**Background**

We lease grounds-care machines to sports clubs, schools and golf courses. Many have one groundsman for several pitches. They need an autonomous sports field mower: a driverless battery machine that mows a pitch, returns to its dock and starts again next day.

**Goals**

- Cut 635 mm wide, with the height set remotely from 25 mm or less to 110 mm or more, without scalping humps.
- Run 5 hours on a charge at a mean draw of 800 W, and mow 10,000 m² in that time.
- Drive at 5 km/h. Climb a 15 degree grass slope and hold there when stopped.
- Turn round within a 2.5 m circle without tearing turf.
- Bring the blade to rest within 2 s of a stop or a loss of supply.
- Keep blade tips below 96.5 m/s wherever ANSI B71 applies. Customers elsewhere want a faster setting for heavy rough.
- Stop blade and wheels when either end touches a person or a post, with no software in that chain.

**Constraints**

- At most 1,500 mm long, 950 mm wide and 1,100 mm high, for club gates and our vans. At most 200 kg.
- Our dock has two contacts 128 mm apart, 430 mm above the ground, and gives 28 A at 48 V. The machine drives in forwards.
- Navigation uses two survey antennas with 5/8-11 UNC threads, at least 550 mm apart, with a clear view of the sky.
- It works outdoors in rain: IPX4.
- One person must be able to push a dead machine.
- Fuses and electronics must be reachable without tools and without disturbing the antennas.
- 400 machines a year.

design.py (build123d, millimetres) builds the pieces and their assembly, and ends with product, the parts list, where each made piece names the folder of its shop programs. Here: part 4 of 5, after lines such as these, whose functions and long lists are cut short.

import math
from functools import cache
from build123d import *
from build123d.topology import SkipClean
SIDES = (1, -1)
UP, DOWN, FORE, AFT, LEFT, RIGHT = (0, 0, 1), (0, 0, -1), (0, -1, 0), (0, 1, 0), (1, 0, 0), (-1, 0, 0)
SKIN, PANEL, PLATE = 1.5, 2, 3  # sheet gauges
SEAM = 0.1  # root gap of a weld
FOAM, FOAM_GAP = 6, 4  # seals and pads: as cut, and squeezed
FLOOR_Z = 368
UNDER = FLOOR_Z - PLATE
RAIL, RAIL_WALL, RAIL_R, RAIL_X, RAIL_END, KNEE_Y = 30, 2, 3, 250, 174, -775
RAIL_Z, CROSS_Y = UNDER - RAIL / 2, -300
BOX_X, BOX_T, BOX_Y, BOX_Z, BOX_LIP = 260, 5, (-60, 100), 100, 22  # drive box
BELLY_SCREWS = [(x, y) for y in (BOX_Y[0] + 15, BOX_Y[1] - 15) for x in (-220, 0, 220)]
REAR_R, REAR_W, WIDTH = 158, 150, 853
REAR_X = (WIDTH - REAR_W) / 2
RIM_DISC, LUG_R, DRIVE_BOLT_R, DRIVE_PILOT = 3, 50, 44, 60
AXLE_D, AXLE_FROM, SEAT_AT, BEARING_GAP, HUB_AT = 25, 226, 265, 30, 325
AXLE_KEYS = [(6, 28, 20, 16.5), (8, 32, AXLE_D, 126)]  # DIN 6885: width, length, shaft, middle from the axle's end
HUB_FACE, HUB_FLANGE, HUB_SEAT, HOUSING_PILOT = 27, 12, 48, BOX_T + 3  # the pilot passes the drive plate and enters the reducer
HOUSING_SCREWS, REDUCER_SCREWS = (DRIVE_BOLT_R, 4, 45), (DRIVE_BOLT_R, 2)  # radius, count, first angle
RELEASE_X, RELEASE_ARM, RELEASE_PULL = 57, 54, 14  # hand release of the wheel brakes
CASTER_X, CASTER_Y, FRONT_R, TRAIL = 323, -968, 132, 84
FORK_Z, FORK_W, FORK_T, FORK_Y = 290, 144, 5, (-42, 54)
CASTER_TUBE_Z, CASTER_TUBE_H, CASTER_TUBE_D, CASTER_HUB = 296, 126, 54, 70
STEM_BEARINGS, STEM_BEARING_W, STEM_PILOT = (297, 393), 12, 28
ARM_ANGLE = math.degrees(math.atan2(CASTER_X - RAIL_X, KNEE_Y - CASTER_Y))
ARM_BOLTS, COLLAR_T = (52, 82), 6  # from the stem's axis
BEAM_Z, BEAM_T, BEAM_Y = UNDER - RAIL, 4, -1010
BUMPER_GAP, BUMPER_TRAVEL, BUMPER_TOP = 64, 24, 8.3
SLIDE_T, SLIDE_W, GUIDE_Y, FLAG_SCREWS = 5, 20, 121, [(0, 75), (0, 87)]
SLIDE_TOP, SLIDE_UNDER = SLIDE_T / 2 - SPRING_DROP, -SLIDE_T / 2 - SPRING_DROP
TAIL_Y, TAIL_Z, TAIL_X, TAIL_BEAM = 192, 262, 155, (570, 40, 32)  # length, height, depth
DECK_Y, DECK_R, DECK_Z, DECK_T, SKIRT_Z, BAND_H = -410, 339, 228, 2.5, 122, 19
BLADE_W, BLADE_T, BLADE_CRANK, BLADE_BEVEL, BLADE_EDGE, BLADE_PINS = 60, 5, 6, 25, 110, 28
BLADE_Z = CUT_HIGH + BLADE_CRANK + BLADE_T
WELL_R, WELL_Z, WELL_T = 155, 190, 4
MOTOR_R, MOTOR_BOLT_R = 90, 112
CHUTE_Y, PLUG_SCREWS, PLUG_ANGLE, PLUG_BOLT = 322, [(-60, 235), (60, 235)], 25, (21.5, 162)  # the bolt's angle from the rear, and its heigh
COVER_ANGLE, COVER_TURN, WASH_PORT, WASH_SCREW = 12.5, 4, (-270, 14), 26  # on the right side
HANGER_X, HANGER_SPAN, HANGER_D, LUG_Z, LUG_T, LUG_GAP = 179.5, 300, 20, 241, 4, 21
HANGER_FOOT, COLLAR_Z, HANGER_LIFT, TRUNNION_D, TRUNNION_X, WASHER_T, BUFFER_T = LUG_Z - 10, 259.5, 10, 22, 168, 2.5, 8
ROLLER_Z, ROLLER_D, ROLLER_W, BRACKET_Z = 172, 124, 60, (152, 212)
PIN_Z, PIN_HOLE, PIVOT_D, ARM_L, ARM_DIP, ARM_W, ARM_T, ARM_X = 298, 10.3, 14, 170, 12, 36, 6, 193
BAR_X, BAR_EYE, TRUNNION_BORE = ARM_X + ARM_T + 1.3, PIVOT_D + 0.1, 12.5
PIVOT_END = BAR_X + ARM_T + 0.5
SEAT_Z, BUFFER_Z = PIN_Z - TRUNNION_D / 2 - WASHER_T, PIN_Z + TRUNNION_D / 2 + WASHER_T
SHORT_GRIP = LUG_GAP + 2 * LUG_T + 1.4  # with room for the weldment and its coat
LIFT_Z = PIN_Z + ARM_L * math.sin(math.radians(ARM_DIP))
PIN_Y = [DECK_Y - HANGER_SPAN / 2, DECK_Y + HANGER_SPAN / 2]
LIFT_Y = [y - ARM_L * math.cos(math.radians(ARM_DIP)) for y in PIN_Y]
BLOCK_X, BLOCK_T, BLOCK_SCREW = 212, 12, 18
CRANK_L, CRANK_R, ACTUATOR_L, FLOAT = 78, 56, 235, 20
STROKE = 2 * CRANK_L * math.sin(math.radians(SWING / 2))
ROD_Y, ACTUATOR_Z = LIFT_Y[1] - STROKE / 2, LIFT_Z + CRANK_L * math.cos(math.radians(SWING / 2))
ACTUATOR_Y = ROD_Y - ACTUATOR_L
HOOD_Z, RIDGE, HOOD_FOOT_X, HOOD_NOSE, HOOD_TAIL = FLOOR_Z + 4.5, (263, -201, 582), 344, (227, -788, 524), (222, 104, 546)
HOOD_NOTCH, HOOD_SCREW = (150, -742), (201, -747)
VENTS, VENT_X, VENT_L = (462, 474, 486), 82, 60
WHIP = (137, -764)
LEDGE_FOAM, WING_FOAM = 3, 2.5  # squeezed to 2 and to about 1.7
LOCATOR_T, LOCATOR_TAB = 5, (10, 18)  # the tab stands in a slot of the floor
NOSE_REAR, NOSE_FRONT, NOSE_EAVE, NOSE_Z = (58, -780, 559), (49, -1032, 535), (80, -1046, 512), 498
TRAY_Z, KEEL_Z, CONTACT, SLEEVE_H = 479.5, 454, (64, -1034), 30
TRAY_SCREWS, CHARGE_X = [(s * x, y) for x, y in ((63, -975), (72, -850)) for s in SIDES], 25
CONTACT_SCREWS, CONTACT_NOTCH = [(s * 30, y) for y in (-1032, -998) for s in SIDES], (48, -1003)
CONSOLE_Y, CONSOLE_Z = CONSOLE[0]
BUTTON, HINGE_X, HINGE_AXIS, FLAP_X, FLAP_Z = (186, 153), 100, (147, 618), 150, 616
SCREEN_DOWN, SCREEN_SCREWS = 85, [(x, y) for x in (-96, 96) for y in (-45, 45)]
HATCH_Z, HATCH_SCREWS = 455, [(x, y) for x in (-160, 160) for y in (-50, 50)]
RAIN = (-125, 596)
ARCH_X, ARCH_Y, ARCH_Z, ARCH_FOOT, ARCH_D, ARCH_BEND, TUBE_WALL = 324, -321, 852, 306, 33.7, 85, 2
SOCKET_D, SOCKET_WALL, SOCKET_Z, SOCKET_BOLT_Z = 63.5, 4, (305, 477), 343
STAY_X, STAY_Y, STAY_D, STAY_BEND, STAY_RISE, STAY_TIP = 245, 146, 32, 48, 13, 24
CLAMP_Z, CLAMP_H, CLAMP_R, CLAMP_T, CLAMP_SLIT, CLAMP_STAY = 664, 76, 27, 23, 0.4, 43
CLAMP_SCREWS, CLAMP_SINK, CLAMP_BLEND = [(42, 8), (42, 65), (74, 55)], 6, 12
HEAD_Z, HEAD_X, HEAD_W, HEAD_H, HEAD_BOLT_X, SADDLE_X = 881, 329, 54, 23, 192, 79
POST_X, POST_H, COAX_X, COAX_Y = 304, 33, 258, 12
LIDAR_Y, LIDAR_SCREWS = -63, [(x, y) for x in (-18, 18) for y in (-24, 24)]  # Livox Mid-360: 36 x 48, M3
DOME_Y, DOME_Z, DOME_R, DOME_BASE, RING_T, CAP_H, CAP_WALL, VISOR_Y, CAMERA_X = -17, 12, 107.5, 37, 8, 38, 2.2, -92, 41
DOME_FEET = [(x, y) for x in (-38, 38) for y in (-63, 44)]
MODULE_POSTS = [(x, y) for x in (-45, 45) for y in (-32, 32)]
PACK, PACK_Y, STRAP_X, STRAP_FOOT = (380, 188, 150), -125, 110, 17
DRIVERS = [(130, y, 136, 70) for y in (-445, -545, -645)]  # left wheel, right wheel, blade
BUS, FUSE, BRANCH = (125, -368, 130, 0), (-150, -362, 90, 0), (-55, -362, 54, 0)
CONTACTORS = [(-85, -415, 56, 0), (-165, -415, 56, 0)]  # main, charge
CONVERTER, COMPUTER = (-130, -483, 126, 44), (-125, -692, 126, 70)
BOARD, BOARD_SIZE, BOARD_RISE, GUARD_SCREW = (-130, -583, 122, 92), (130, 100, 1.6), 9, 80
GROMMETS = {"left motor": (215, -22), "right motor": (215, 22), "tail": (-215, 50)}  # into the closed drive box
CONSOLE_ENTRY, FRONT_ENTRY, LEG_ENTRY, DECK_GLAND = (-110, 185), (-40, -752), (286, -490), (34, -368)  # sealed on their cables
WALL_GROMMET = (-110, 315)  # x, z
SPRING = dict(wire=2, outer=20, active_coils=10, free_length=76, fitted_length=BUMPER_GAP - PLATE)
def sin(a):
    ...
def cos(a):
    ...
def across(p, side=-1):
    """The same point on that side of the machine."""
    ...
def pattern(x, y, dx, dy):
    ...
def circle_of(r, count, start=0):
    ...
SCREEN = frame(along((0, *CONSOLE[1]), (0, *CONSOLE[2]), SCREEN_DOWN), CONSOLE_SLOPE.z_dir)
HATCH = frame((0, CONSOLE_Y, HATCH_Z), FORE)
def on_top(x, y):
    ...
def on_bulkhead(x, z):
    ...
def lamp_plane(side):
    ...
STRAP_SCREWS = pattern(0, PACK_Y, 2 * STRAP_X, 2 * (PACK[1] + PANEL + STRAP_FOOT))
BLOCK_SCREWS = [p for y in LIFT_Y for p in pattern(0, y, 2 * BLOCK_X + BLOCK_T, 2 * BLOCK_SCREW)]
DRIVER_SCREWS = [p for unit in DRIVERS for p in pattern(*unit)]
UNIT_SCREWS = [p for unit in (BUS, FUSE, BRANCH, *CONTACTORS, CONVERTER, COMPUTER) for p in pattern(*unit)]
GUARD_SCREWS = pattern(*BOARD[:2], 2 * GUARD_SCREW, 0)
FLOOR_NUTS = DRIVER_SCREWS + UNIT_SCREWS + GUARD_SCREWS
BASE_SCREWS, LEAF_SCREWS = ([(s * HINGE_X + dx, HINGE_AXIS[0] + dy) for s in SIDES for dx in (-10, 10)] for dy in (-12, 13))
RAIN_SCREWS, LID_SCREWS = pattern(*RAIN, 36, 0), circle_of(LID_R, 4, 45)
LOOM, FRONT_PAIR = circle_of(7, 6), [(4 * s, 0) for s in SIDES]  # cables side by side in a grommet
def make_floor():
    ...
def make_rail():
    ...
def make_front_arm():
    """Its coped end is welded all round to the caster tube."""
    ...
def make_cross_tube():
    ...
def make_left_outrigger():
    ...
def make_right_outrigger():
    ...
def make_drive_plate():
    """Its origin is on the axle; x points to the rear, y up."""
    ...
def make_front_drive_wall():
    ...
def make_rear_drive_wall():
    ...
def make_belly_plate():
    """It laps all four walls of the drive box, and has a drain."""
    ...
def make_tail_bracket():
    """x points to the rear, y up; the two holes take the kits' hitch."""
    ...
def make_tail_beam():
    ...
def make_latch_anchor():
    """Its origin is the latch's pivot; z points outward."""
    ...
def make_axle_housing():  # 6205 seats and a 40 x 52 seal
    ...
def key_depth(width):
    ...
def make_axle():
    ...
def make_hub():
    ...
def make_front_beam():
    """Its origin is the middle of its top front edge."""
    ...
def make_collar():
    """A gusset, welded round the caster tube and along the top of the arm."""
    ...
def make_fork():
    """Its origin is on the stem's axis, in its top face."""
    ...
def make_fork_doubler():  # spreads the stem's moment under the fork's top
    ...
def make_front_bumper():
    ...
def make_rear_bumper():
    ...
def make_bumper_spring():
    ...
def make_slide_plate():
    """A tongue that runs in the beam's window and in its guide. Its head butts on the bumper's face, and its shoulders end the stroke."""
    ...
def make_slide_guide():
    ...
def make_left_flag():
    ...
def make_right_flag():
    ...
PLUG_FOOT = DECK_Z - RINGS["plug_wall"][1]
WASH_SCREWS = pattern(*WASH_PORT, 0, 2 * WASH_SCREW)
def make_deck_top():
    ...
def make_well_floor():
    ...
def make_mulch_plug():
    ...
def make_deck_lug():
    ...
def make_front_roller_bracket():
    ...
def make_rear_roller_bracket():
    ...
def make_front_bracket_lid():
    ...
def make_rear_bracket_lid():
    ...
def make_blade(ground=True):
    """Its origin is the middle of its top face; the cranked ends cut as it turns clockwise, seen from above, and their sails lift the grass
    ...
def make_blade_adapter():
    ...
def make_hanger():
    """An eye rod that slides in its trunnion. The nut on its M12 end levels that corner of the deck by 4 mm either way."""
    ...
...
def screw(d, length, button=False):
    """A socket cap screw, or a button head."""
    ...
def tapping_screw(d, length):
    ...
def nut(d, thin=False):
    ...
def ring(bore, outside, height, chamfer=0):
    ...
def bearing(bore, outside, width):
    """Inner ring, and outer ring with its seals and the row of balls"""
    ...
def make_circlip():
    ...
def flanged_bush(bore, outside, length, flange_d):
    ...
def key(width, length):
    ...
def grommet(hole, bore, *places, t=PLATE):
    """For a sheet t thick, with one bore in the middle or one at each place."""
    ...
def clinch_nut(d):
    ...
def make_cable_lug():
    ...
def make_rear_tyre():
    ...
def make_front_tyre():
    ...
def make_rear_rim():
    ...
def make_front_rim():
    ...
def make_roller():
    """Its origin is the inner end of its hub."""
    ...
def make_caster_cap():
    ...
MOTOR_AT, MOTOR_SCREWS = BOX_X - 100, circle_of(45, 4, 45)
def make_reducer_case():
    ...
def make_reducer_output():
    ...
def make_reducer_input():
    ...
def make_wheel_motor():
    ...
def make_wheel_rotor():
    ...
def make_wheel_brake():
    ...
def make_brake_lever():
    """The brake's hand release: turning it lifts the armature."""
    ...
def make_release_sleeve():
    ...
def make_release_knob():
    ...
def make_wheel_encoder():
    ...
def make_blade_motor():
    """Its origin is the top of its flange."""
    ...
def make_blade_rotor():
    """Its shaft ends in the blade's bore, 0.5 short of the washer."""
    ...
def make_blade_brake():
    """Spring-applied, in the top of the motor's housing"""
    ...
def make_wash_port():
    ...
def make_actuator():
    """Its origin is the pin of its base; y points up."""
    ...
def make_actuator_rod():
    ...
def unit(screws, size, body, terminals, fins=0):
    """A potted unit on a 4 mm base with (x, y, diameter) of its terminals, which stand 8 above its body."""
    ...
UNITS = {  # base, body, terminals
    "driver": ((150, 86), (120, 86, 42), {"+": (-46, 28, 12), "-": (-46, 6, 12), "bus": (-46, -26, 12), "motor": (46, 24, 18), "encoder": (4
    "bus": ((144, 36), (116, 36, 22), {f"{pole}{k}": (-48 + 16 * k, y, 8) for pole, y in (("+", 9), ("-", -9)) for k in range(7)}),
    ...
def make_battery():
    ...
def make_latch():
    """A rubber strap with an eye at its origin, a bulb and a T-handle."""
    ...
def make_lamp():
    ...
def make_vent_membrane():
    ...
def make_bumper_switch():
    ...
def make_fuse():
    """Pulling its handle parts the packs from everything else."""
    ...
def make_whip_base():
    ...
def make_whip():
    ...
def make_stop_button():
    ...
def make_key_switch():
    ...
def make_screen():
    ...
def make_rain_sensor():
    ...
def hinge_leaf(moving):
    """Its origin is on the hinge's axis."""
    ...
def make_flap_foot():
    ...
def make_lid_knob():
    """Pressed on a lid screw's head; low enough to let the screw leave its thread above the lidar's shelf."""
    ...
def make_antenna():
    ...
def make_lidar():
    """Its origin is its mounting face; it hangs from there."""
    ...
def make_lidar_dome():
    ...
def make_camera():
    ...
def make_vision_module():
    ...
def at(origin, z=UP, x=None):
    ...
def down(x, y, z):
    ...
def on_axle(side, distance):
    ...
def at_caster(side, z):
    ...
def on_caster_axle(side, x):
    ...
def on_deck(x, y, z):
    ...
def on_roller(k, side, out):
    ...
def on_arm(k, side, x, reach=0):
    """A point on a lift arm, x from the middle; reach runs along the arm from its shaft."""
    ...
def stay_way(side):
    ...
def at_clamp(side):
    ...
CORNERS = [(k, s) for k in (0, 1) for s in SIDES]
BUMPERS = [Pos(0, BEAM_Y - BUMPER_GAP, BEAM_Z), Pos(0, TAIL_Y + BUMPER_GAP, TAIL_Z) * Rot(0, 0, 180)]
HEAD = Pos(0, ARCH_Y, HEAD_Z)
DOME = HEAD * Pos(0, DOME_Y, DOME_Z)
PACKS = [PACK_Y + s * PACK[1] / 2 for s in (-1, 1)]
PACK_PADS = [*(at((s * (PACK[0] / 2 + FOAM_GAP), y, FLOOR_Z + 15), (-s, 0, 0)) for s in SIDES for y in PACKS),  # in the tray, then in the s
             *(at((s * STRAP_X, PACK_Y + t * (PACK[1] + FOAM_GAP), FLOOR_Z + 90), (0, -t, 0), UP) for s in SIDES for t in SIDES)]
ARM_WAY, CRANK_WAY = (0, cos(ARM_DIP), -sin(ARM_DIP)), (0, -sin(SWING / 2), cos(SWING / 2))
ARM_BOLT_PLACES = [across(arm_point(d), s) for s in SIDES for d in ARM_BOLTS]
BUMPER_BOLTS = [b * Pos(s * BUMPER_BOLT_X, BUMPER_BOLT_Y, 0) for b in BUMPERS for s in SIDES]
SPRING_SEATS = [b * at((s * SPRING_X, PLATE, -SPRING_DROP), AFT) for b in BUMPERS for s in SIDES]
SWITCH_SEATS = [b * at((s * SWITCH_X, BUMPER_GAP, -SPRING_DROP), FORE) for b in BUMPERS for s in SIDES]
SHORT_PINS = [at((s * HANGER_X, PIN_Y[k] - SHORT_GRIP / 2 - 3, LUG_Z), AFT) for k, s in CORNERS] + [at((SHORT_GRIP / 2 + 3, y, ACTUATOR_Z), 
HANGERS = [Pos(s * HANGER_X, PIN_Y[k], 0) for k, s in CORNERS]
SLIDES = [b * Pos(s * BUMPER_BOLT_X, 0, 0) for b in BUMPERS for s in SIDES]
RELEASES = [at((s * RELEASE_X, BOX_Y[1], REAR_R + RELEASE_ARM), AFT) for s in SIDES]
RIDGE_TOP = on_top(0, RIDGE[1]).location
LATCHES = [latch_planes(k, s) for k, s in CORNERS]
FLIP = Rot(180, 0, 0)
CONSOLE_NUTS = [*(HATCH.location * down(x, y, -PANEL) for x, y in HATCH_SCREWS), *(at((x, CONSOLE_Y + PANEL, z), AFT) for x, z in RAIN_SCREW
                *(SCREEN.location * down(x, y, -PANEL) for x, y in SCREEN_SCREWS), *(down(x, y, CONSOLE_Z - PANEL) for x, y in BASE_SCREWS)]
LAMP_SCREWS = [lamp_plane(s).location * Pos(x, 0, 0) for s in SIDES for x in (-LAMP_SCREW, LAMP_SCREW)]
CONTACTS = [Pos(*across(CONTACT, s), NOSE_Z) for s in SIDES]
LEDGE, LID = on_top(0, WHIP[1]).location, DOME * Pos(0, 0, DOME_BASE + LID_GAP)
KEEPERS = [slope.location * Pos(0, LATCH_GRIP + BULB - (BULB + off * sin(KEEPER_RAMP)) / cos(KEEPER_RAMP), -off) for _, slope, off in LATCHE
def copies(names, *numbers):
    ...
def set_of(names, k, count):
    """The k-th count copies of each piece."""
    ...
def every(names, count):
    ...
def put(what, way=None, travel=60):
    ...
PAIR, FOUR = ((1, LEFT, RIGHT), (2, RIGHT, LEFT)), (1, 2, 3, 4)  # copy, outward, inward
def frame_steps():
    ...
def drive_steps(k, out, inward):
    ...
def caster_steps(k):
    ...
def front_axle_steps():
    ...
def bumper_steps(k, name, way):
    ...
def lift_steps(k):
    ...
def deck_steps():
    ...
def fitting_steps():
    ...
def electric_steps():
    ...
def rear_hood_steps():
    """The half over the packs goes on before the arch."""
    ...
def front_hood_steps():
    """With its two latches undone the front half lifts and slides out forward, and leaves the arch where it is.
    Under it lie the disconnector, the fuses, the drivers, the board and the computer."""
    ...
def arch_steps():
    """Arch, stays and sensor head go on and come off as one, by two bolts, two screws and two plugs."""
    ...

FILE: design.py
def order():
    return [
        *frame_steps(), put(every("Socket bush", 2), UP), put(every("Foot bush", 2), DOWN), *fitting_steps(), *front_axle_steps(),
        *drive_steps(*PAIR[0]), *drive_steps(*PAIR[1]), *caster_steps(1), *caster_steps(2), *lift_steps(1), *lift_steps(2), *deck_steps(), *electric_steps(),
        put("Belly plate", DOWN), put(every("Belly screw", 6), DOWN), *bumper_steps(1, "Front bumper", FORE), *bumper_steps(2, "Rear bumper", AFT), *rear_hood_steps(), *arch_steps(), *front_hood_steps(),
        *(step for k, out, _ in PAIR for step in (put(copies("Rear rim, Rear tyre", k), out, 130), put(set_of("Wheel bolt", k, 4), out, 90))),
        put("Blade adapter", DOWN), put("Blade", DOWN), put(every("Blade screw", 2), DOWN), put("Blade washer", DOWN), put("Blade bolt", DOWN),
    ]


def joins():
    def to(base, others, kind="weld"):
        return [[other, base if base[-1].isdigit() else f"{base}-1", kind] for other in (copies(others) if isinstance(others, str) else others)]

    # MAG fillet welds on plate and tube; continuous TIG seams, dressed, on the hood, bulkhead, nose and console
    # The ledge's spacer and lip are spot-welded every 50 mm so that they stay flat, and their seams filled with sealant
    found = [
        *to("Floor", every("Rail, Socket", 2) + every("Latch anchor", 4) + every("Hood locator", 8)),
        *to("Floor", "Cross tube, Left outrigger, Right outrigger, Front drive wall, Rear drive wall, Actuator lug, Bulkhead, Console body"),
        *to("Rear drive wall", every("Tail bracket", 2)), *to("Tail beam", every("Tail bracket", 2) + copies("Slide guide", 3, 4) + copies("Spring peg", 7, 8)),
        *to("Bulkhead", "Ledge, Nose cover, Nose floor, Actuator lug"), *to("Ledge spacer", "Ledge, Ledge lip"),
        *to("Nose cover", "Nose front, Nose back, Nose floor"), *to("Contact plate", every("Contact sleeve", 2)), *to("Nose tray", "Nose keel"),
        *to("Console body", "Console back"), *to("Front beam", every("Slide guide", 2) + copies("Spring peg", 5, 6)),
        *to("Front bumper", every("Spring peg", 2)), *to("Rear bumper", copies("Spring peg", 3, 4)),
        *to("Deck top", copies("Deck skirt, Well ring") + every("Deck lug", 8)), *to("Well ring", "Well floor"), *to("Mulch plug", "Plug wall"),
        *to("Deck skirt", copies("Deck band, Side cover") + every("Front roller bracket, Rear roller bracket, Front bracket lid, Rear bracket lid", 2)),
        *to("Lift shaft-1", every("Lift arm", 2)), *to("Lift shaft-2", copies("Lift arm", 3, 4) + ["Crank-1"]),
        *to("Hood front", every("Keeper", 2)), *to("Hood rear", copies("Hood end, Ridge lip") + every("Hood cheek", 2) + copies("Keeper", 3, 4)), *to("Ridge lip", every("Cheek lip", 2)),
        *to("Arch", every("Arch boss", 2)), *to("Crossbar", copies("Lidar shelf, Head plate") + every("Post", 2)),
        *to("Floor", every("Standoff, Strap nut", 4) + every("Floor nut", len(FLOOR_NUTS)), "press"), *to("Nose floor", every("Tray standoff, Nose nut", 4), "press"),
        *to("Console body", every("Console nut", 6), "press"), *to("Console back", copies("Console nut", *range(7, 15)), "press"), *to("Flap", every("Flap nut", 4), "press"),
        *to("Deck top", every("Plug nut", 4), "press"), *to("Crossbar", every("Saddle nut", 2), "press"),
        *to("Floor", every("Grommet", 3) + copies("Console entry, Front entry"), "snap"), *to("Rear drive wall", "Wall entry", "snap"), *to("Bulkhead", every("Charge entry", 2), "snap"),
        *to("Floor", every("Hood seal", 2) + ["Crank wiper-1"], "glue"), *to("Bulkhead", every("Wing seal, Vent membrane", 2), "glue"), *to("Ledge lip", "Ledge seal", "glue"), *to("Ridge lip", "Ridge seal", "glue"),
        *to("Flap", every("Flap foot", 2), "glue"), *to("Battery tray", every("Pack pad", 4), "glue"), *to("Dome base", "Camera, Dome window", "glue"), *to("Light ring", "Dome cap", "glue"),
        *to("Crank", "Pin bush", "press"), *to("Front drive wall", every("Belly nut", 3), "press"), *to("Rear drive wall", set_of("Belly nut", 2, 3), "press"),
        *to("Crossbar", every("Small grommet", 4) + every("Saddle grommet", 2), "snap"), *to("Dome base", ["Small grommet-5"], "snap"),
    ]
    for k, name in ((1, "Left"), (2, "Right")):
        found += [*to(f"Rail-{k}", copies("Front arm, Drive plate, Rail sleeve", k) + ["Cross tube-1"]), *to(f"Drive plate-{k}", "Front drive wall, Rear drive wall"),
                  *to(f"{name} recess", copies("Hood cheek, Cheek lip", k)), *to(f"Cheek lip-{k}", copies("Cheek seal", k), "glue"),
                  *to(f"Fork-{k}", copies("Stem, Fork doubler", k)), *to(f"Fork doubler-{k}", copies("Stem", k)), *to(f"Stay-{k}", copies("Stay plug", k)),
                  *to(f"Front roller bracket-{k}", copies("Front bracket lid", k)), *to(f"Rear roller bracket-{k}", copies("Rear bracket lid", k)),
                  *to(f"Front arm-{k}", set_of("Rail sleeve", k + 1, 2) + copies("Caster tube, Collar", k)), *to(f"Caster tube-{k}", copies("Collar", k)),
                  *to(f"Battery strap-{k}", copies("Strap pad", k) + set_of("Pack pad", k + 2, 2), "glue"),
                  *to(f"Socket-{k}", copies("Socket bush, Foot bush", k), "press"), *to(f"Caster tube-{k}", set_of("Stem bearing outer", k, 2) + copies("Caster cap", k), "press"),
                  *to(f"Front rim-{k}", set_of("Wheel bearing outer", k, 2), "press"), *to(f"Axle housing-{k}", set_of("Axle bearing outer", k, 2) + copies("Axle seal", k), "press"),
                  *to(f"Axle-{k}", set_of("Axle bearing inner", k, 2), "press"),
                  *(join for tube in (f"Stay-{k}", "Arch") for join in to(tube, f"{name} clamp body, {name} clamp cap", "clamp"))]
    for k in FOUR:
        found += [*to(f"Lift block-{k}", copies("Shaft bush", k), "press"), *to(f"Lift arm-{k}", copies("Arm bush", k), "press")]
        found += to(f"Lid screw-{k}", copies("Lid knob", k), "press")
        found += to(f"Keeper-{k}", copies("Latch", k), "snap")  # the rubber latch is stretched a tenth and hooked into the fork
    return found


def bodies_and_joints():
    hinge = lambda name, on, point, axis, **more: {"name": name, "type": "hinge", "on": on, "moves": name, "at": list(point), "axis": list(axis), **more}
    bodies = {
        "frame": ["Floor-1"],
        "rear lift": ["Lift shaft-2", "Crank-1", *copies("Lift arm", 3, 4), *copies("Arm bush", 3, 4), "Pin bush-1"], "front lift": ["Lift shaft-1", *every("Lift arm, Arm bush", 2)],
        "deck": copies("Deck top, Deck skirt, Deck band, Side cover, Well ring, Well floor, Mulch plug, Plug wall, Wash port, Blade motor, Blade brake") + every("Deck lug, Hanger washer", 8) + every("Motor bolt", 6)
        + every("Front roller bracket, Rear roller bracket, Front bracket lid, Rear bracket lid, Plug screw, Plug bolt, Wall nut, Port screw", 2)
        + every("Hanger, Hanger buffer, Hanger nut, Short pin, Circlip, Plug nut, Roller sleeve, Roller washer, Roller bolt, Roller nut", 4),
        "blade": copies("Blade rotor, Blade adapter, Blade, Blade washer, Blade bolt") + every("Blade screw", 2),
        "actuator": ["Actuator-1", "Short pin-5", "Circlip-5"], "actuator rod": ["Actuator rod-1", "Short pin-6", "Circlip-6"],
        "flap": ["Flap-1", *every("Hinge leaf, Flap foot", 2), *every("Flap nut", 4), *set_of("Hinge screw", 2, 4)], **{f"roller {k}": copies("Roller", k) for k in FOUR},
    }
    joints = [
        {"name": "deck float", "type": "turn-slide", "on": "frame", "moves": "actuator", "at": [0, ACTUATOR_Y, ACTUATOR_Z], "axis": list(FORE), "about": list(LEFT),
         "range": [0, FLOAT], "after": {"deck height": FLOAT}, "holds_by": "load"},  # the ground lifts the deck, and its weight brings it back
        {"name": "deck height", "type": "slide", "on": "actuator", "moves": "actuator rod", "at": [0, ROD_Y, ACTUATOR_Z], "axis": list(AFT), "range": [0, round(STROKE, 1)]},
        hinge("rear lift", "frame", (0, LIFT_Y[1], LIFT_Z), RIGHT), hinge("front lift", "frame", (0, LIFT_Y[0], LIFT_Z), RIGHT),
        *(hinge(f"{name} bar", "rear lift", (s * BAR_X, PIN_Y[1], PIN_Z), LEFT) for name, s in (("left", 1), ("right", -1))),
        # Each corner rises on its own hanger, so the deck rolls by 1.6 degrees and pitches by 1.9 before the linkage floats; here all four rise together
        {"name": "hangers", "type": "slide", "on": "left bar", "moves": "deck", "at": [HANGER_X, PIN_Y[1], PIN_Z], "axis": list(UP), "range": [0, HANGER_LIFT], "holds_by": "load"},
        hinge("blade", "deck", (0, DECK_Y, BLADE_Z), DOWN),
        hinge("flap", "frame", (0, *HINGE_AXIS), LEFT, range=[0, 155], holds_by="hand"),
        *(hinge(f"roller {n}", "deck", on_roller(k, s, 30).position, LEFT) for n, (k, s) in enumerate(CORNERS, 1)),
    ]
    for k, s, name, end, way in ((1, 1, "left", "front", AFT), (2, -1, "right", "rear", FORE)):
        bodies |= {
            f"{name} wheel": copies("Reducer output, Axle, Drive key, Hub key, Axle spacer, Hub, End washer, Hub bolt, Rear rim, Rear tyre", k) + set_of("Axle bearing inner", k, 2) + set_of("Wheel bolt", k, 4),
            f"{name} rotor": copies("Wheel rotor, Reducer input", k), f"{name} release": copies("Release knob", k), f"{name} brake lever": copies("Brake lever", k),
            f"{name} bar": copies("Side bar", k) + copies("Trunnion, Pivot washer, Pivot bolt, Spring seat", k, k + 2),
            f"{name} caster": copies("Fork, Fork doubler, Stem, Stem spacer, Stem bolt, Hub spacer, Caster axle, Caster nut", k) + copies("End washer", k + 2) + set_of("Stem bearing inner, Wheel bearing inner, Fork spacer", k, 2),
            f"{name} caster wheel": copies("Front rim, Front tyre", k) + set_of("Wheel bearing outer", k, 2),
            f"{end} bumper": [f"{end.title()} bumper-1", *set_of("Spring peg, Slide plate, Slide bush, Bumper washer, Bumper bolt, Bumper nut", k, 2), *copies("Left flag, Right flag", k), *set_of("Flag screw", k, 4)],
        }
        joints += [hinge(f"{name} wheel", "frame", (s * HUB_AT, 0, REAR_R), LEFT), hinge(f"{name} rotor", "frame", (s * MOTOR_AT, 0, REAR_R), LEFT),
                   hinge(f"{name} caster", "frame", (s * CASTER_X, CASTER_Y, BEAM_Z), UP), hinge(f"{name} caster wheel", f"{name} caster", on_caster_axle(s, 0).position, LEFT),
                   {"name": f"{name} release", "type": "slide", "on": "frame", "moves": f"{name} release", "at": list(RELEASES[k - 1].position), "axis": list(AFT),
                    "range": [0, RELEASE_PULL], "holds_by": copies("Release sleeve, Release knob", k)},
                   hinge(f"{name} brake lever", "frame", (s * RELEASE_X, 0, REAR_R), RIGHT),
                   {"name": f"{end} bumper", "type": "slide", "on": "frame", "moves": f"{end} bumper", "at": list(BUMPERS[k - 1].position), "axis": list(way), "range": [0, BUMPER_TRAVEL]}]
    return {"bodies": bodies, "joints": joints}


if __name__ == "__main__":
    (stem_inner, stem_outer), (hub_inner, hub_outer), (axle_inner, axle_outer) = bearing(25, 47, STEM_BEARING_W), bearing(12, 28, 8), bearing(25, 52, 15)
    made = cache(lambda make, *sizes: make(*sizes))  # each shape is built once
    assembly = Compound(children=[
        make_floor(),  # Floor-1
        *[down(x, y, UNDER) * clinch_nut(5) for x, y in FLOOR_NUTS],  # Floor nut
        *[down(x, y, UNDER) * clinch_nut(6) for x, y in STRAP_SCREWS],  # Strap nut
        *[at((s * RAIL_X, KNEE_Y, RAIL_Z), (0, 0, s), AFT) * made(make_rail) for s in SIDES],  # Rail
        *[at((s * RAIL_X, KNEE_Y, RAIL_Z), (0, 0, -s), (s * sin(ARM_ANGLE), -cos(ARM_ANGLE), 0)) * made(make_front_arm) for s in SIDES],  # Front arm
        *[Pos(x, y, UNDER - RAIL) * made(make_rail_sleeve) for x, y in [(s * STAY_X, STAY_Y) for s in SIDES] + ARM_BOLT_PLACES],  # Rail sleeve
        Pos(RAIL / 2 - RAIL_X, CROSS_Y, RAIL_Z) * make_cross_tube(),  # Cross tube-1
        make_left_outrigger(),  # Left outrigger-1
        make_right_outrigger(),  # Right outrigger-1
        *[Pos(s * ARCH_X, ARCH_Y, SOCKET_Z[0]) * made(make_socket) for s in SIDES],  # Socket
        *[at((x, 0, REAR_R), LEFT) * made(make_drive_plate) for x in (BOX_X, -BOX_X - BOX_T)],  # Drive plate
        Pos(0, BOX_Y[0], 0) * make_front_drive_wall(),  # Front drive wall-1
        Pos(0, BOX_Y[1], 0) * Rot(0, 0, 180) * make_rear_drive_wall(),  # Rear drive wall-1
        *[at((x, 0, 0), LEFT) * made(make_tail_bracket) for x in (TAIL_X, -TAIL_X - BOX_T)],  # Tail bracket
        BUMPERS[1] * Pos(0, BUMPER_GAP, 0) * make_tail_beam(),  # Tail beam-1
        *[level.location * made(make_latch_anchor) for level, _, _ in LATCHES],  # Latch anchor
        *[place * Pos(0, 0, -LOCATOR_T / 2) * made(make_hood_locator) for place in locator_places()],  # Hood locator
        at((-ARM_T / 2, ACTUATOR_Y, ACTUATOR_Z), LEFT) * make_actuator_lug(),  # Actuator lug-1
        make_bulkhead(),  # Bulkhead-1
        LEDGE * make_ledge(),  # Ledge-1
        LEDGE * Pos(0, 0, -SKIN - PANEL) * make_ledge_spacer(),  # Ledge spacer-1
        LEDGE * Pos(0, 0, -2 * SKIN - PANEL) * make_ledge_lip(),  # Ledge lip-1
        LEDGE * Pos(0, 0, -SKIN - PANEL) * make_ledge_seal(),  # Ledge seal-1
        *[wing_seal_plane(s)[0].location * made(make_wing_seal) for s in SIDES],  # Wing seal
        *[on_bulkhead(s * VENT_X, VENTS[1]).location * down(0, 0, -SKIN) * made(make_vent_membrane) for s in SIDES],  # Vent membrane
        make_nose_cover(),  # Nose cover-1
        make_nose_front(),  # Nose front-1
        at((0, NOSE_REAR[1] - 0.3, 0), FORE) * make_nose_back(),  # Nose back-1
        Pos(0, 0, NOSE_Z) * make_nose_floor(),  # Nose floor-1
        *[Pos(x, y, NOSE_Z + PLATE) * clinch_nut(5) for x, y in CONTACT_SCREWS],  # Nose nut
        Pos(0, 0, NOSE_Z - PLATE) * make_contact_plate(),  # Contact plate-1
        *[down(x, y, NOSE_Z - PLATE) * screw(5, 10) for x, y in CONTACT_SCREWS],  # Contact screw
        make_nose_tray(),  # Nose tray-1
        make_nose_keel(),  # Nose keel-1
        *[down(x, y, NOSE_Z + PLATE) * ring(5, 7.1, 20) for x, y in TRAY_SCREWS],  # Tray standoff
        *[down(x, y, TRAY_Z) * screw(5, 10, True) for x, y in TRAY_SCREWS],  # Tray screw
        make_console_body(),  # Console body-1
        make_console_back(),  # Console back-1
        *[place * clinch_nut(4) for place in CONSOLE_NUTS],  # Console nut
        *[Pos(x, y, BOX_Z + (PLATE if y > 0 else PANEL)) * clinch_nut(5) for x, y in BELLY_SCREWS],  # Belly nut
        Pos(0, 0, BOX_Z - PLATE) * make_belly_plate(),  # Belly plate-1
        *[down(x, y, BOX_Z - PLATE) * screw(5, 10, True) for x, y in BELLY_SCREWS],  # Belly screw

        *[on_axle(s, BOX_X) * made(make_reducer_case) for s in SIDES],  # Reducer case
        *[on_axle(s, BOX_X) * made(make_reducer_output) for s in SIDES],  # Reducer output
        *[on_axle(s, MOTOR_AT + 4) * made(make_reducer_input) for s in SIDES],  # Reducer input
        *[on_axle(s, MOTOR_AT) * made(make_wheel_motor) for s in SIDES],  # Wheel motor
        *[on_axle(s, MOTOR_AT) * made(make_wheel_rotor) for s in SIDES],  # Wheel rotor
        *[on_axle(s, MOTOR_AT - 100) * made(make_wheel_brake) for s in SIDES],  # Wheel brake
        *[on_axle(s, MOTOR_AT - 100) * made(make_brake_lever) for s in SIDES],  # Brake lever
        *[place * made(make_release_sleeve) for place in RELEASES],  # Release sleeve
        *[place * made(make_release_knob) for place in RELEASES],  # Release knob
        *[place * down(0, 0, -PLATE) * nut(12, True) for place in RELEASES],  # Release nut
        *[on_axle(s, MOTOR_AT - 126) * made(make_wheel_encoder) for s in SIDES],  # Wheel encoder
        *[on_axle(s, MOTOR_AT - 8) * Pos(x, y) * FLIP * screw(5, 16) for s in SIDES for x, y in MOTOR_SCREWS],  # Motor screw
        *[on_axle(s, SEAT_AT) * Pos(x, y) * screw(6, 16) for s in SIDES for x, y in circle_of(*REDUCER_SCREWS)],  # Reducer screw
        *[on_axle(s, SEAT_AT - HOUSING_PILOT) * made(make_axle_housing) for s in SIDES],  # Axle housing
        *[on_axle(s, SEAT_AT + 10) * Pos(x, y) * screw(8, 30) for s in SIDES for x, y in circle_of(*HOUSING_SCREWS)],  # Housing screw
        *[on_axle(s, x) * axle_outer for s in SIDES for x in (SEAT_AT, HUB_AT - 15)],  # Axle bearing outer
        *[on_axle(s, x) * axle_inner for s in SIDES for x in (SEAT_AT, HUB_AT - 15)],  # Axle bearing inner
        *[on_axle(s, SEAT_AT + 15) * made(make_axle_spacer) for s in SIDES],  # Axle spacer
        *[on_axle(s, HUB_AT + 2) * ring(40, 52, 7, 0.5) for s in SIDES],  # Axle seal
        *[on_axle(s, AXLE_FROM) * made(make_axle) for s in SIDES],  # Axle
        *[on_axle(s, AXLE_FROM + AXLE_KEYS[0][3]) * at((10 - key_depth(6), 0, 0), LEFT) * made(key, *AXLE_KEYS[0][:2]) for s in SIDES],  # Drive key
        *[on_axle(s, AXLE_FROM + AXLE_KEYS[1][3]) * at((AXLE_D / 2 - key_depth(8), 0, 0), LEFT) * made(key, *AXLE_KEYS[1][:2]) for s in SIDES],  # Hub key
        *[on_axle(s, HUB_AT) * made(make_hub) for s in SIDES],  # Hub
        *[on_axle(s, HUB_AT + HUB_SEAT) * made(make_end_washer) for s in SIDES],  # End washer
        *[on_axle(s, HUB_AT + HUB_SEAT + 5) * hex_bolt(10, 20) for s in SIDES],  # Hub bolt
        *[on_axle(s, REAR_X) * made(make_rear_rim) for s in SIDES],  # Rear rim
        *[on_axle(s, REAR_X) * made(make_rear_tyre) for s in SIDES],  # Rear tyre
        *[on_axle(s, HUB_AT + HUB_FACE + RIM_DISC) * Pos(x, y) * hex_bolt(10, 16) for s in SIDES for x, y in circle_of(LUG_R, 4)],  # Wheel bolt

        Pos(0, BEAM_Y, BEAM_Z) * make_front_beam(),  # Front beam-1
        *[at_caster(s, CASTER_TUBE_Z) * made(make_caster_tube) for s in SIDES],  # Caster tube
        *[at_caster(s, UNDER) * Rot(0, 0, 90 + s * ARM_ANGLE) * made(make_collar) for s in SIDES],  # Collar
        *[Pos(x, y, UNDER + COLLAR_T) * hex_bolt(8, 50) for x, y in ARM_BOLT_PLACES],  # Arm bolt
        *[down(x, y, BEAM_Z - BEAM_T) * nut(8) for x, y in ARM_BOLT_PLACES],  # Arm nut
        *[at_caster(s, z) * stem_outer for s in SIDES for z in STEM_BEARINGS],  # Stem bearing outer
        *[at_caster(s, z) * stem_inner for s in SIDES for z in STEM_BEARINGS],  # Stem bearing inner
        *[at_caster(s, FORK_Z) * made(make_fork) for s in SIDES],  # Fork
        *[at_caster(s, FORK_Z - 2 * FORK_T) * made(make_fork_doubler) for s in SIDES],  # Fork doubler
        *[at_caster(s, FORK_Z - 2 * FORK_T) * made(make_stem) for s in SIDES],  # Stem
        *[at_caster(s, STEM_BEARINGS[0] + STEM_BEARING_W) * made(make_stem_spacer) for s in SIDES],  # Stem spacer
        at_caster(1, STEM_BEARINGS[1] + STEM_BEARING_W) * made(make_end_washer),  # End washer-3
        at_caster(-1, STEM_BEARINGS[1] + STEM_BEARING_W) * made(make_end_washer),  # End washer-4
        *[at_caster(s, STEM_BEARINGS[1] + STEM_BEARING_W + 5) * hex_bolt(10, 20) for s in SIDES],  # Stem bolt
        *[at_caster(s, CASTER_TUBE_Z + CASTER_TUBE_H) * made(make_caster_cap) for s in SIDES],  # Caster cap
        *[on_caster_axle(s, 0) * made(make_front_rim) for s in SIDES],  # Front rim
        *[on_caster_axle(s, 0) * made(make_front_tyre) for s in SIDES],  # Front tyre
        *[on_caster_axle(s, x) * hub_outer for s in SIDES for x in (CASTER_HUB / 2 - 8, -CASTER_HUB / 2)],  # Wheel bearing outer
        *[on_caster_axle(s, x) * hub_inner for s in SIDES for x in (CASTER_HUB / 2 - 8, -CASTER_HUB / 2)],  # Wheel bearing inner
        *[on_caster_axle(s, 8 - CASTER_HUB / 2) * made(make_hub_spacer) for s in SIDES],  # Hub spacer
        *[on_caster_axle(s, x) * made(make_fork_spacer) for s in SIDES for x in (CASTER_HUB / 2, FORK_T - FORK_W / 2)],  # Fork spacer
        *[on_caster_axle(s, FORK_W / 2) * hex_bolt(12, 160) for s in SIDES],  # Caster axle
        *[on_caster_axle(s, -FORK_W / 2) * FLIP * nut(12) for s in SIDES],  # Caster nut

        BUMPERS[0] * make_front_bumper(),  # Front bumper-1
        BUMPERS[1] * make_rear_bumper(),  # Rear bumper-1
        *[place * made(make_slide_guide) for place in SLIDES],  # Slide guide
        *[place * Pos(0, 0, SLIDE_UNDER) * made(make_slide_plate) for place in SLIDES],  # Slide plate
        *[place * made(make_left_flag) for place in SLIDES[::2]],  # Left flag
        *[place * made(make_right_flag) for place in SLIDES[1::2]],  # Right flag
        *[place * down(x, y, SLIDE_UNDER - PLATE) * screw(5, 8) for place in SLIDES for x, y in FLAG_SCREWS],  # Flag screw
        *[place * Pos(0, 0, SLIDE_TOP) * made(make_slide_bush) for place in BUMPER_BOLTS],  # Slide bush
        *[place * Pos(0, 0, BUMPER_TOP) * ring(8.4, 16, 1.6) for place in BUMPER_BOLTS],  # Bumper washer
        *[place * Pos(0, 0, BUMPER_TOP + 1.6) * hex_bolt(8, 45) for place in BUMPER_BOLTS],  # Bumper bolt
        *[place * down(0, 0, SLIDE_UNDER) * nut(8) for place in BUMPER_BOLTS],  # Bumper nut

        *[seat * end * made(make_spring_peg) for end in (Pos(), Pos(0, 0, SPRING["fitted_length"]) * FLIP) for seat in SPRING_SEATS],  # Spring peg
        *[seat * made(make_bumper_spring) for seat in SPRING_SEATS],  # Bumper spring
        *[seat * made(make_bumper_switch) for seat in SWITCH_SEATS],  # Bumper switch
        *[seat * side * nut(12, True) for side in (Pos(), Pos(0, 0, -BEAM_T) * FLIP) for seat in SWITCH_SEATS],  # Switch nut

        on_deck(0, 0, DECK_Z - DECK_T) * make_deck_top(),  # Deck top-1
        *[on_deck(x, y, DECK_Z - DECK_T) * FLIP * clinch_nut(6) for x, y in PLUG_SCREWS + WASH_SCREWS],  # Plug nut
        on_deck(0, 0, SKIRT_Z) * make_deck_skirt(),  # Deck skirt-1
        on_deck(0, 0, SKIRT_Z) * make_deck_band(),  # Deck band-1
        on_deck(0, 0, SKIRT_Z + BAND_H + SEAM) * Rot(0, 0, COVER_TURN - 90) * make_side_cover(),  # Side cover-1
        on_deck(*WASH_PORT, DECK_Z) * make_wash_port(),  # Wash port-1
        *[on_deck(x, y, DECK_Z + PLATE) * screw(6, 10, True) for x, y in WASH_SCREWS],  # Port screw
        on_deck(0, 0, WELL_Z + WELL_T) * make_well_ring(),  # Well ring-1
        on_deck(0, 0, WELL_Z) * make_well_floor(),  # Well floor-1
        *[at((s * HANGER_X, PIN_Y[k] + s * y, LUG_Z), (0, -s, 0), (s, 0, 0)) * made(make_deck_lug) for k, s in CORNERS for y in (-LUG_GAP / 2, LUG_GAP / 2 + LUG_T)],  # Deck lug
        *[on_deck(0, 0, sum(BRACKET_Z) / 2) * Rot(0, 90 - 90 * s, 0) * made(make_front_roller_bracket) for s in SIDES],  # Front roller bracket
        *[on_deck(0, 0, sum(BRACKET_Z) / 2) * Rot(0, 90 - 90 * s, 0) * made(make_rear_roller_bracket) for s in SIDES],  # Rear roller bracket
        *[on_deck(0, 0, BRACKET_Z[1] + PLATE * (s < 0)) * Rot(0, 90 - 90 * s, 0) * made(make_front_bracket_lid) for s in SIDES],  # Front bracket lid
        *[on_deck(0, 0, BRACKET_Z[1] + PLATE * (s < 0)) * Rot(0, 90 - 90 * s, 0) * made(make_rear_bracket_lid) for s in SIDES],  # Rear bracket lid
        on_deck(0, 0, DECK_Z) * make_mulch_plug(),  # Mulch plug-1
        *[on_deck(x, y, DECK_Z + PLATE) * screw(6, 10, True) for x, y in PLUG_SCREWS],  # Plug screw
        on_deck(0, 0, PLUG_FOOT) * Rot(0, 0, 180) * make_plug_wall(),  # Plug wall-1
        *[on_deck(0, 0, SKIRT_Z) * plane.location * down(0, 0, -PLATE - 0.04) * screw(6, 16, True) for plane in SKIRT_BOLTS],  # Plug bolt
        *[on_deck(0, 0, SKIRT_Z) * plane.location * Pos(0, 0, PLATE) * nut(6) for plane in SKIRT_BOLTS],  # Wall nut
        *[on_roller(k, s, 0) * made(make_roller_sleeve) for k, s in CORNERS],  # Roller sleeve
        *[on_roller(k, s, 3.3) * made(make_roller) for k, s in CORNERS],  # Roller
        *[on_roller(k, s, 52) * ring(10.5, 20, 2) for k, s in CORNERS],  # Roller washer
        *[on_roller(k, s, 54) * hex_bolt(10, 70) for k, s in CORNERS],  # Roller bolt
        *[on_roller(k, s, -PLATE) * FLIP * nut(10) for k, s in CORNERS],  # Roller nut
        on_deck(0, 0, WELL_Z) * make_blade_motor(),  # Blade motor-1
        on_deck(0, 0, WELL_Z) * make_blade_rotor(),  # Blade rotor-1
        on_deck(0, 0, WELL_Z) * make_blade_brake(),  # Blade brake-1
        *[on_deck(x, y, WELL_Z + WELL_T) * hex_bolt(8, 16) for x, y in circle_of(MOTOR_BOLT_R, 6)],  # Motor bolt
        on_deck(0, 0, BLADE_Z) * make_blade_adapter(),  # Blade adapter-1
        on_deck(0, 0, BLADE_Z) * Rot(0, 0, 90) * make_blade(),  # Blade-1
        on_deck(0, 0, BLADE_Z - BLADE_T - 5) * ring(13, 35, 5),  # Blade washer-1
        on_deck(0, 0, BLADE_Z - BLADE_T - 5) * FLIP * hex_bolt(12, 30),  # Blade bolt-1
        *[on_deck(0, s * BLADE_PINS, BLADE_Z - BLADE_T) * FLIP * screw(8, 16) for s in SIDES],  # Blade screw

        *[at((1.2 - BLOCK_X - 13, y, LIFT_Z), LEFT) * made(make_lift_shaft) for y in LIFT_Y],  # Lift shaft
        *[at(on_arm(k, s, ARM_X + ARM_T * (s < 0)), LEFT, ARM_WAY) * made(make_lift_arm) for k, s in CORNERS],  # Lift arm
        at((-ARM_T / 2, LIFT_Y[1], LIFT_Z), LEFT, CRANK_WAY) * make_crank(),  # Crank-1
        Pos(0, LIFT_Y[1], FLOOR_Z) * make_crank_wiper(),  # Crank wiper-1
        *[at(on_arm(k, s, BLOCK_X + BLOCK_T * (s < 0)), LEFT) * made(make_lift_block) for k, s in CORNERS],  # Lift block
        *[at(on_arm(k, s, BLOCK_X - 1), (s, 0, 0)) * made(flanged_bush, 20, 23, 11.5, 30) for k, s in CORNERS],  # Shaft bush
        *[Pos(x, y, FLOOR_Z) * screw(6, 16) for x, y in BLOCK_SCREWS],  # Block screw
        *[at(on_arm(k, s, ARM_X + ARM_T + 1, ARM_L), (-s, 0, 0)) * made(flanged_bush, PIVOT_D, PIVOT_D + 2, 7, 22) for k, s in CORNERS],  # Arm bush
        at((ARM_T / 2 + 1, ROD_Y, ACTUATOR_Z), RIGHT) * made(flanged_bush, 10, 12, 7, 18),  # Pin bush-1
        *[at((x, PIN_Y[0], PIN_Z), LEFT) * made(make_side_bar) for x in (BAR_X, -BAR_X - ARM_T)],  # Side bar
        *[place * Pos(0, 0, HANGER_FOOT) * made(make_hanger) for place in HANGERS],  # Hanger
        *[place * Pos(0, 0, COLLAR_Z) * made(make_hanger_spring) for place in HANGERS],  # Hanger spring
        *[place * Pos(0, 0, SEAT_Z) * ring(13, 24, WASHER_T) for place in HANGERS],  # Spring seat
        *[place * Pos(0, 0, z) * ring(13, 24, WASHER_T) for z in (BUFFER_Z - WASHER_T, BUFFER_Z + BUFFER_T) for place in HANGERS],  # Hanger washer
        *[place * Pos(0, 0, BUFFER_Z) * made(make_hanger_buffer) for place in HANGERS],  # Hanger buffer
        *[place * Pos(0, 0, BUFFER_Z + BUFFER_T + WASHER_T) * nut(12) for place in HANGERS],  # Hanger nut
        *[at(on_arm(k, s, TRUNNION_X, ARM_L), (s, 0, 0), UP) * made(make_trunnion) for k, s in CORNERS],  # Trunnion
        *[at(on_arm(k, s, PIVOT_END, ARM_L), (s, 0, 0)) * ring(8.4, 24, 2) for k, s in CORNERS],  # Pivot washer
        *[at(on_arm(k, s, PIVOT_END + 2, ARM_L), (s, 0, 0)) * hex_bolt(8, 12) for k, s in CORNERS],  # Pivot bolt
        *[place * made(make_short_pin) for place in SHORT_PINS],  # Short pin
        *[place * Pos(0, 0, SHORT_GRIP + 3.05) * made(make_circlip) for place in SHORT_PINS],  # Circlip
        at((0, ACTUATOR_Y, ACTUATOR_Z), AFT, RIGHT) * make_actuator(),  # Actuator-1
        at((0, ROD_Y, ACTUATOR_Z), AFT, RIGHT) * make_actuator_rod(),  # Actuator rod-1

        make_hood_front(),  # Hood front-1
        make_hood_rear(),  # Hood rear-1
        at((0, HOOD_TAIL[1] - 0.5, 0), FORE) * make_hood_end(),  # Hood end-1
        make_left_recess(),  # Left recess-1
        make_right_recess(),  # Right recess-1
        *[on_side(s, 0, SKIN) * made(make_hood_cheek) for s in SIDES],  # Hood cheek
        *[on_side(s, SKIN + PANEL, SKIN) * made(make_cheek_lip) for s in SIDES],  # Cheek lip
        *[on_side(s, SKIN + PANEL - LEDGE_FOAM, LEDGE_FOAM) * made(make_cheek_seal) for s in SIDES],  # Cheek seal
        RIDGE_TOP * Pos(0, 0, -2 * SKIN - PANEL) * make_ridge_lip(),  # Ridge lip-1
        RIDGE_TOP * Pos(0, 0, -SKIN - PANEL) * make_ridge_seal(),  # Ridge seal-1
        on_top(0, HOOD_SCREW[1]).offset(-SKIN).location * make_hood_stiffener(),  # Hood stiffener-1
        *[on_top(0, HOOD_SCREW[1]).location * Pos(s * HOOD_SCREW[0], 0, 0.8) * screw(5, 12, True) for s in SIDES],  # Hood screw
        *[on_top(0, HOOD_SCREW[1]).location * Pos(s * HOOD_SCREW[0], 0, 0) * ring(5, 10, 1) for s in SIDES],  # Hood washer
        *[on_top(0, HOOD_SCREW[1]).location * Pos(s * HOOD_SCREW[0], 0, -2 * SKIN) * FLIP * nut(5) for s in SIDES],  # Hood nut
        *[place * made(make_keeper) for place in KEEPERS],  # Keeper
        *[slope.location * made(make_latch) for _, slope, _ in LATCHES],  # Latch
        *[level.location * at((-14, 0, 0), RIGHT) * hex_bolt(5, 35) for level, _, _ in LATCHES],  # Latch bolt
        *[level.location * at((14, 0, 0), LEFT) * nut(5) for level, _, _ in LATCHES],  # Latch nut
        *[place * made(make_hood_seal) for place in (Pos(0, 0, FLOOR_Z), Pos(0, 0, FLOOR_Z + FOAM) * Rot(0, 180, 0))],  # Hood seal
        *[lamp_plane(s).location * made(make_lamp) for s in SIDES],  # Lamp
        *[place * screw(4, 16, True) for place in LAMP_SCREWS],  # Lamp screw
        *[place * down(0, 0, -SKIN - 7) * nut(4) for place in LAMP_SCREWS],  # Lamp nut
        *[on_top(*across(WHIP, s)).location * made(make_whip_base) for s in SIDES],  # Whip base
        *[on_top(*across(WHIP, s)).location * made(make_whip) for s in SIDES],  # Whip
        *[on_top(*across(WHIP, s)).offset(-SKIN).location * FLIP * nut(12, True) for s in SIDES],  # Whip nut
        *[Pos(*across(CONTACT, s), NOSE_Z - PLATE - SLEEVE_H) * made(make_contact_sleeve) for s in SIDES],  # Contact sleeve
        *[Pos(*across(CONTACT, s), NOSE_Z - PLATE - SLEEVE_H - 2) * made(make_insulator) for s in SIDES],  # Insulator
        *[Pos(*across(CONTACT, s), NOSE_Z - PLATE - SLEEVE_H - 57) * made(make_contact_pin) for s in SIDES],  # Contact pin
        *[place * made(make_insulator_cap) for place in CONTACTS],  # Insulator cap
        *[place * Pos(0, 0, z) * nut(8, True) for z in (2, 7) for place in CONTACTS],  # Contact nut
        *[place * Pos(0, 0, 6) * made(make_cable_lug) for place in CONTACTS],  # Cable lug

        Pos(*BUTTON, CONSOLE_Z) * make_stop_button(),  # Stop button-1
        Pos(*across(BUTTON), CONSOLE_Z) * make_key_switch(),  # Key switch-1
        *[down(*across(BUTTON, s), CONSOLE_Z - PANEL) * ring(22, 28, 7) for s in SIDES],  # Button nut
        SCREEN.location * make_screen(),  # Screen-1
        *[SCREEN.location * Pos(x, y, 5) * screw(4, 10, True) for x, y in SCREEN_SCREWS],  # Screen screw
        HATCH.location * make_hatch_cover(),  # Hatch cover-1
        *[HATCH.location * Pos(x, y, SKIN) * screw(4, 6, True) for x, y in HATCH_SCREWS],  # Hatch screw
        at((RAIN[0], CONSOLE_Y, RAIN[1]), FORE) * make_rain_sensor(),  # Rain sensor-1
        *[at((x, CONSOLE_Y - 3, z), FORE) * screw(4, 8, True) for x, z in RAIN_SCREWS],  # Sensor screw
        make_flap(),  # Flap-1
        *[down(x, y, FLAP_Z - PANEL) * clinch_nut(4) for x, y in LEAF_SCREWS],  # Flap nut
        *[Pos(s * (FLAP_X - 15), HINGE_AXIS[0] + 22, FLAP_Z - PANEL) * made(make_flap_foot) for s in SIDES],  # Flap foot
        *[Pos(s * HINGE_X, *HINGE_AXIS) * made(hinge_leaf, False) for s in SIDES],  # Hinge base
        *[Pos(s * HINGE_X, *HINGE_AXIS) * made(hinge_leaf, True) for s in SIDES],  # Hinge leaf
        *[Pos(x, y, z + 4) * screw(4, 8, True) for places, z in ((BASE_SCREWS, CONSOLE_Z), (LEAF_SCREWS, FLAP_Z)) for x, y in places],  # Hinge screw

        *[down(s * ARCH_X, ARCH_Y, SOCKET_Z[1] + 6) * made(make_socket_bush) for s in SIDES],  # Socket bush
        *[Pos(s * ARCH_X, ARCH_Y, SOCKET_Z[0] - 6) * made(make_foot_bush) for s in SIDES],  # Foot bush
        Pos(0, ARCH_Y, 0) * make_arch(),  # Arch-1
        *[at((s * ARCH_X, ARCH_Y - SOCKET_D / 2, SOCKET_BOLT_Z), FORE) * hex_bolt(8, 80) for s in SIDES],  # Socket bolt
        *[at((s * ARCH_X, ARCH_Y + SOCKET_D / 2, SOCKET_BOLT_Z), AFT) * nut(8) for s in SIDES],  # Socket nut
        *[Pos(s * HEAD_BOLT_X, ARCH_Y, ARCH_Z + ARCH_D / 2) * made(make_arch_boss) for s in SIDES],  # Arch boss
        *[at((s * STAY_X, STAY_Y, FLOOR_Z), UP, stay_way(s)) * made(make_stay) for s in SIDES],  # Stay
        *[Pos(s * STAY_X, STAY_Y, FLOOR_Z) * made(make_stay_plug) for s in SIDES],  # Stay plug
        *[down(s * STAY_X, STAY_Y, UNDER - RAIL) * screw(8, 45) for s in SIDES],  # Stay screw
        at_clamp(1) * make_left_clamp_cap(),  # Left clamp cap-1
        at_clamp(1) * make_left_clamp_body(),  # Left clamp body-1
        at_clamp(-1) * make_right_clamp_cap(),  # Right clamp cap-1
        at_clamp(-1) * make_right_clamp_body(),  # Right clamp body-1
        *[at_clamp(s) * at((x, y, s * (CLAMP_T - CLAMP_SINK)), (0, 0, s)) * screw(5, 30) for s in SIDES for x, y in CLAMP_SCREWS],  # Clamp screw
        HEAD * make_crossbar(),  # Crossbar-1
        HEAD * make_lidar_shelf(),  # Lidar shelf-1
        HEAD * make_head_plate(),  # Head plate-1
        *[HEAD * Pos(s * POST_X, 0, -PLATE) * made(make_post) for s in SIDES],  # Post
        *[HEAD * Pos(s * HEAD_BOLT_X, 0, 0) * ring(8.4, 16, 1.6) for s in SIDES],  # Head washer
        *[HEAD * Pos(s * HEAD_BOLT_X, 0, 1.6) * hex_bolt(8, 16) for s in SIDES],  # Head bolt
        *[HEAD * Pos(s * POST_X, 0, POST_H) * Rot(0, 0, 90 - 90 * s) * made(make_antenna) for s in SIDES],  # Antenna
        HEAD * make_dome_saddle(),  # Dome saddle-1
        *[HEAD * Pos(s * SADDLE_X, 0, PANEL) * hex_bolt(6, 10) for s in SIDES],  # Saddle bolt
        *[HEAD * down(s * SADDLE_X, 0, -PLATE) * clinch_nut(6) for s in SIDES],  # Saddle nut
        HEAD * Pos(0, LIDAR_Y, -PLATE) * make_lidar(),  # Lidar-1
        HEAD * Pos(0, LIDAR_Y, -PLATE) * make_lidar_dome(),  # Lidar dome-1
        *[HEAD * Pos(x, LIDAR_Y + y, 0) * screw(3, 8) for x, y in LIDAR_SCREWS],  # Lidar screw
        DOME * make_dome_base(),  # Dome base-1
        *[HEAD * down(x, y, -PLATE) * tapping_screw(4.2, 16) for x, y in DOME_FEET],  # Dome screw
        DOME * Pos(0, 0, 18) * make_vision_module(),  # Vision module-1
        *[DOME * Pos(x, y, 20) * tapping_screw(2.9, 9.5) for x, y in MODULE_POSTS],  # Module screw
        DOME * VISOR.location * Pos(CAMERA_X, 0, 0) * make_camera(),  # Camera-1
        DOME * VISOR.location * make_dome_window(),  # Dome window-1
        DOME * Pos(0, 0, DOME_BASE) * make_dome_gasket(),  # Dome gasket-1
        LID * make_light_ring(),  # Light ring-1
        LID * Pos(0, 0, RING_T + SEAM) * make_dome_cap(),  # Dome cap-1
        *[DOME * down(x, y, 0) * screw(3, 45) for x, y in LID_SCREWS],  # Lid screw
        *[DOME * down(x, y, 0) * made(make_lid_knob) for x, y in LID_SCREWS],  # Lid knob

        Pos(0, PACK_Y, FLOOR_Z) * make_battery_tray(),  # Battery tray-1
        *[Pos(0, y, FLOOR_Z + PANEL) * made(make_battery) for y in PACKS],  # Battery
        *[Pos(s * STRAP_X, PACK_Y, FLOOR_Z + PANEL) * made(make_battery_strap) for s in SIDES],  # Battery strap
        *[Pos(s * STRAP_X, PACK_Y, FLOOR_Z + PANEL + PACK[2] + FOAM_GAP - FOAM) * made(make_strap_pad) for s in SIDES],  # Strap pad
        *[place * made(make_pack_pad) for place in PACK_PADS],  # Pack pad
        *[Pos(x, y, FLOOR_Z + 2 * PANEL) * screw(6, 12) for x, y in STRAP_SCREWS],  # Strap screw
        Pos(*DRIVERS[1][:2], FLOOR_Z) * make_heat_plate(),  # Heat plate-1
        *[Pos(*d[:2], FLOOR_Z + 5) * unit(d, *UNITS["driver"], 8) for d in DRIVERS[:2]],  # Wheel driver
        Pos(*DRIVERS[2][:2], FLOOR_Z + 5) * unit(DRIVERS[2], *UNITS["driver"], 8),  # Blade driver-1
        *[Pos(x, y, FLOOR_Z + 9) * screw(5, 16) for x, y in DRIVER_SCREWS],  # Driver screw
        Pos(*BUS[:2], FLOOR_Z) * unit(BUS, *UNITS["bus"]),  # Bus block-1
        Pos(*FUSE[:2], FLOOR_Z) * make_fuse(),  # Fuse-1
        Pos(*BRANCH[:2], FLOOR_Z) * unit(BRANCH, *UNITS["branch"]),  # Branch fuses-1
        *[Pos(*c[:2], FLOOR_Z) * unit(c, *UNITS["contactor"]) for c in CONTACTORS],  # Contactor
        Pos(*CONVERTER[:2], FLOOR_Z) * unit(CONVERTER, *UNITS["converter"], 7),  # Converter-1
        Pos(*COMPUTER[:2], FLOOR_Z) * unit(COMPUTER, *UNITS["computer"], 7),  # Computer-1
        *[Pos(x, y, FLOOR_Z + 4) * screw(5, 10) for x, y in UNIT_SCREWS],  # Unit screw
        *[Pos(x, y, UNDER) * ring(3, 4.2, PLATE + BOARD_RISE) for x, y in pattern(*BOARD)],  # Standoff
        Pos(*BOARD[:2], FLOOR_Z + BOARD_RISE) * make_control_board(),  # Control board-1
        *[Pos(x, y, FLOOR_Z + BOARD_RISE + BOARD_SIZE[2]) * screw(3, 8) for x, y in pattern(*BOARD)],  # Board screw
        Pos(*BOARD[:2], FLOOR_Z) * Rot(0, 0, 90) * make_board_guard(),  # Board guard-1
        *[Pos(x, y, FLOOR_Z + SKIN) * screw(5, 8) for x, y in GUARD_SCREWS],  # Guard screw
        *[Pos(x, y, FLOOR_Z) * grommet(32, 24) for x, y in GROMMETS.values()],  # Grommet
        at((WALL_GROMMET[0], BOX_Y[1], WALL_GROMMET[1]), AFT) * grommet(32, 4, *LOOM),  # Wall entry-1
        Pos(*CONSOLE_ENTRY, FLOOR_Z) * grommet(32, 4, *LOOM[:4]),  # Console entry-1
        Pos(*FRONT_ENTRY, FLOOR_Z) * grommet(20, 3.5, *FRONT_PAIR),  # Front entry-1
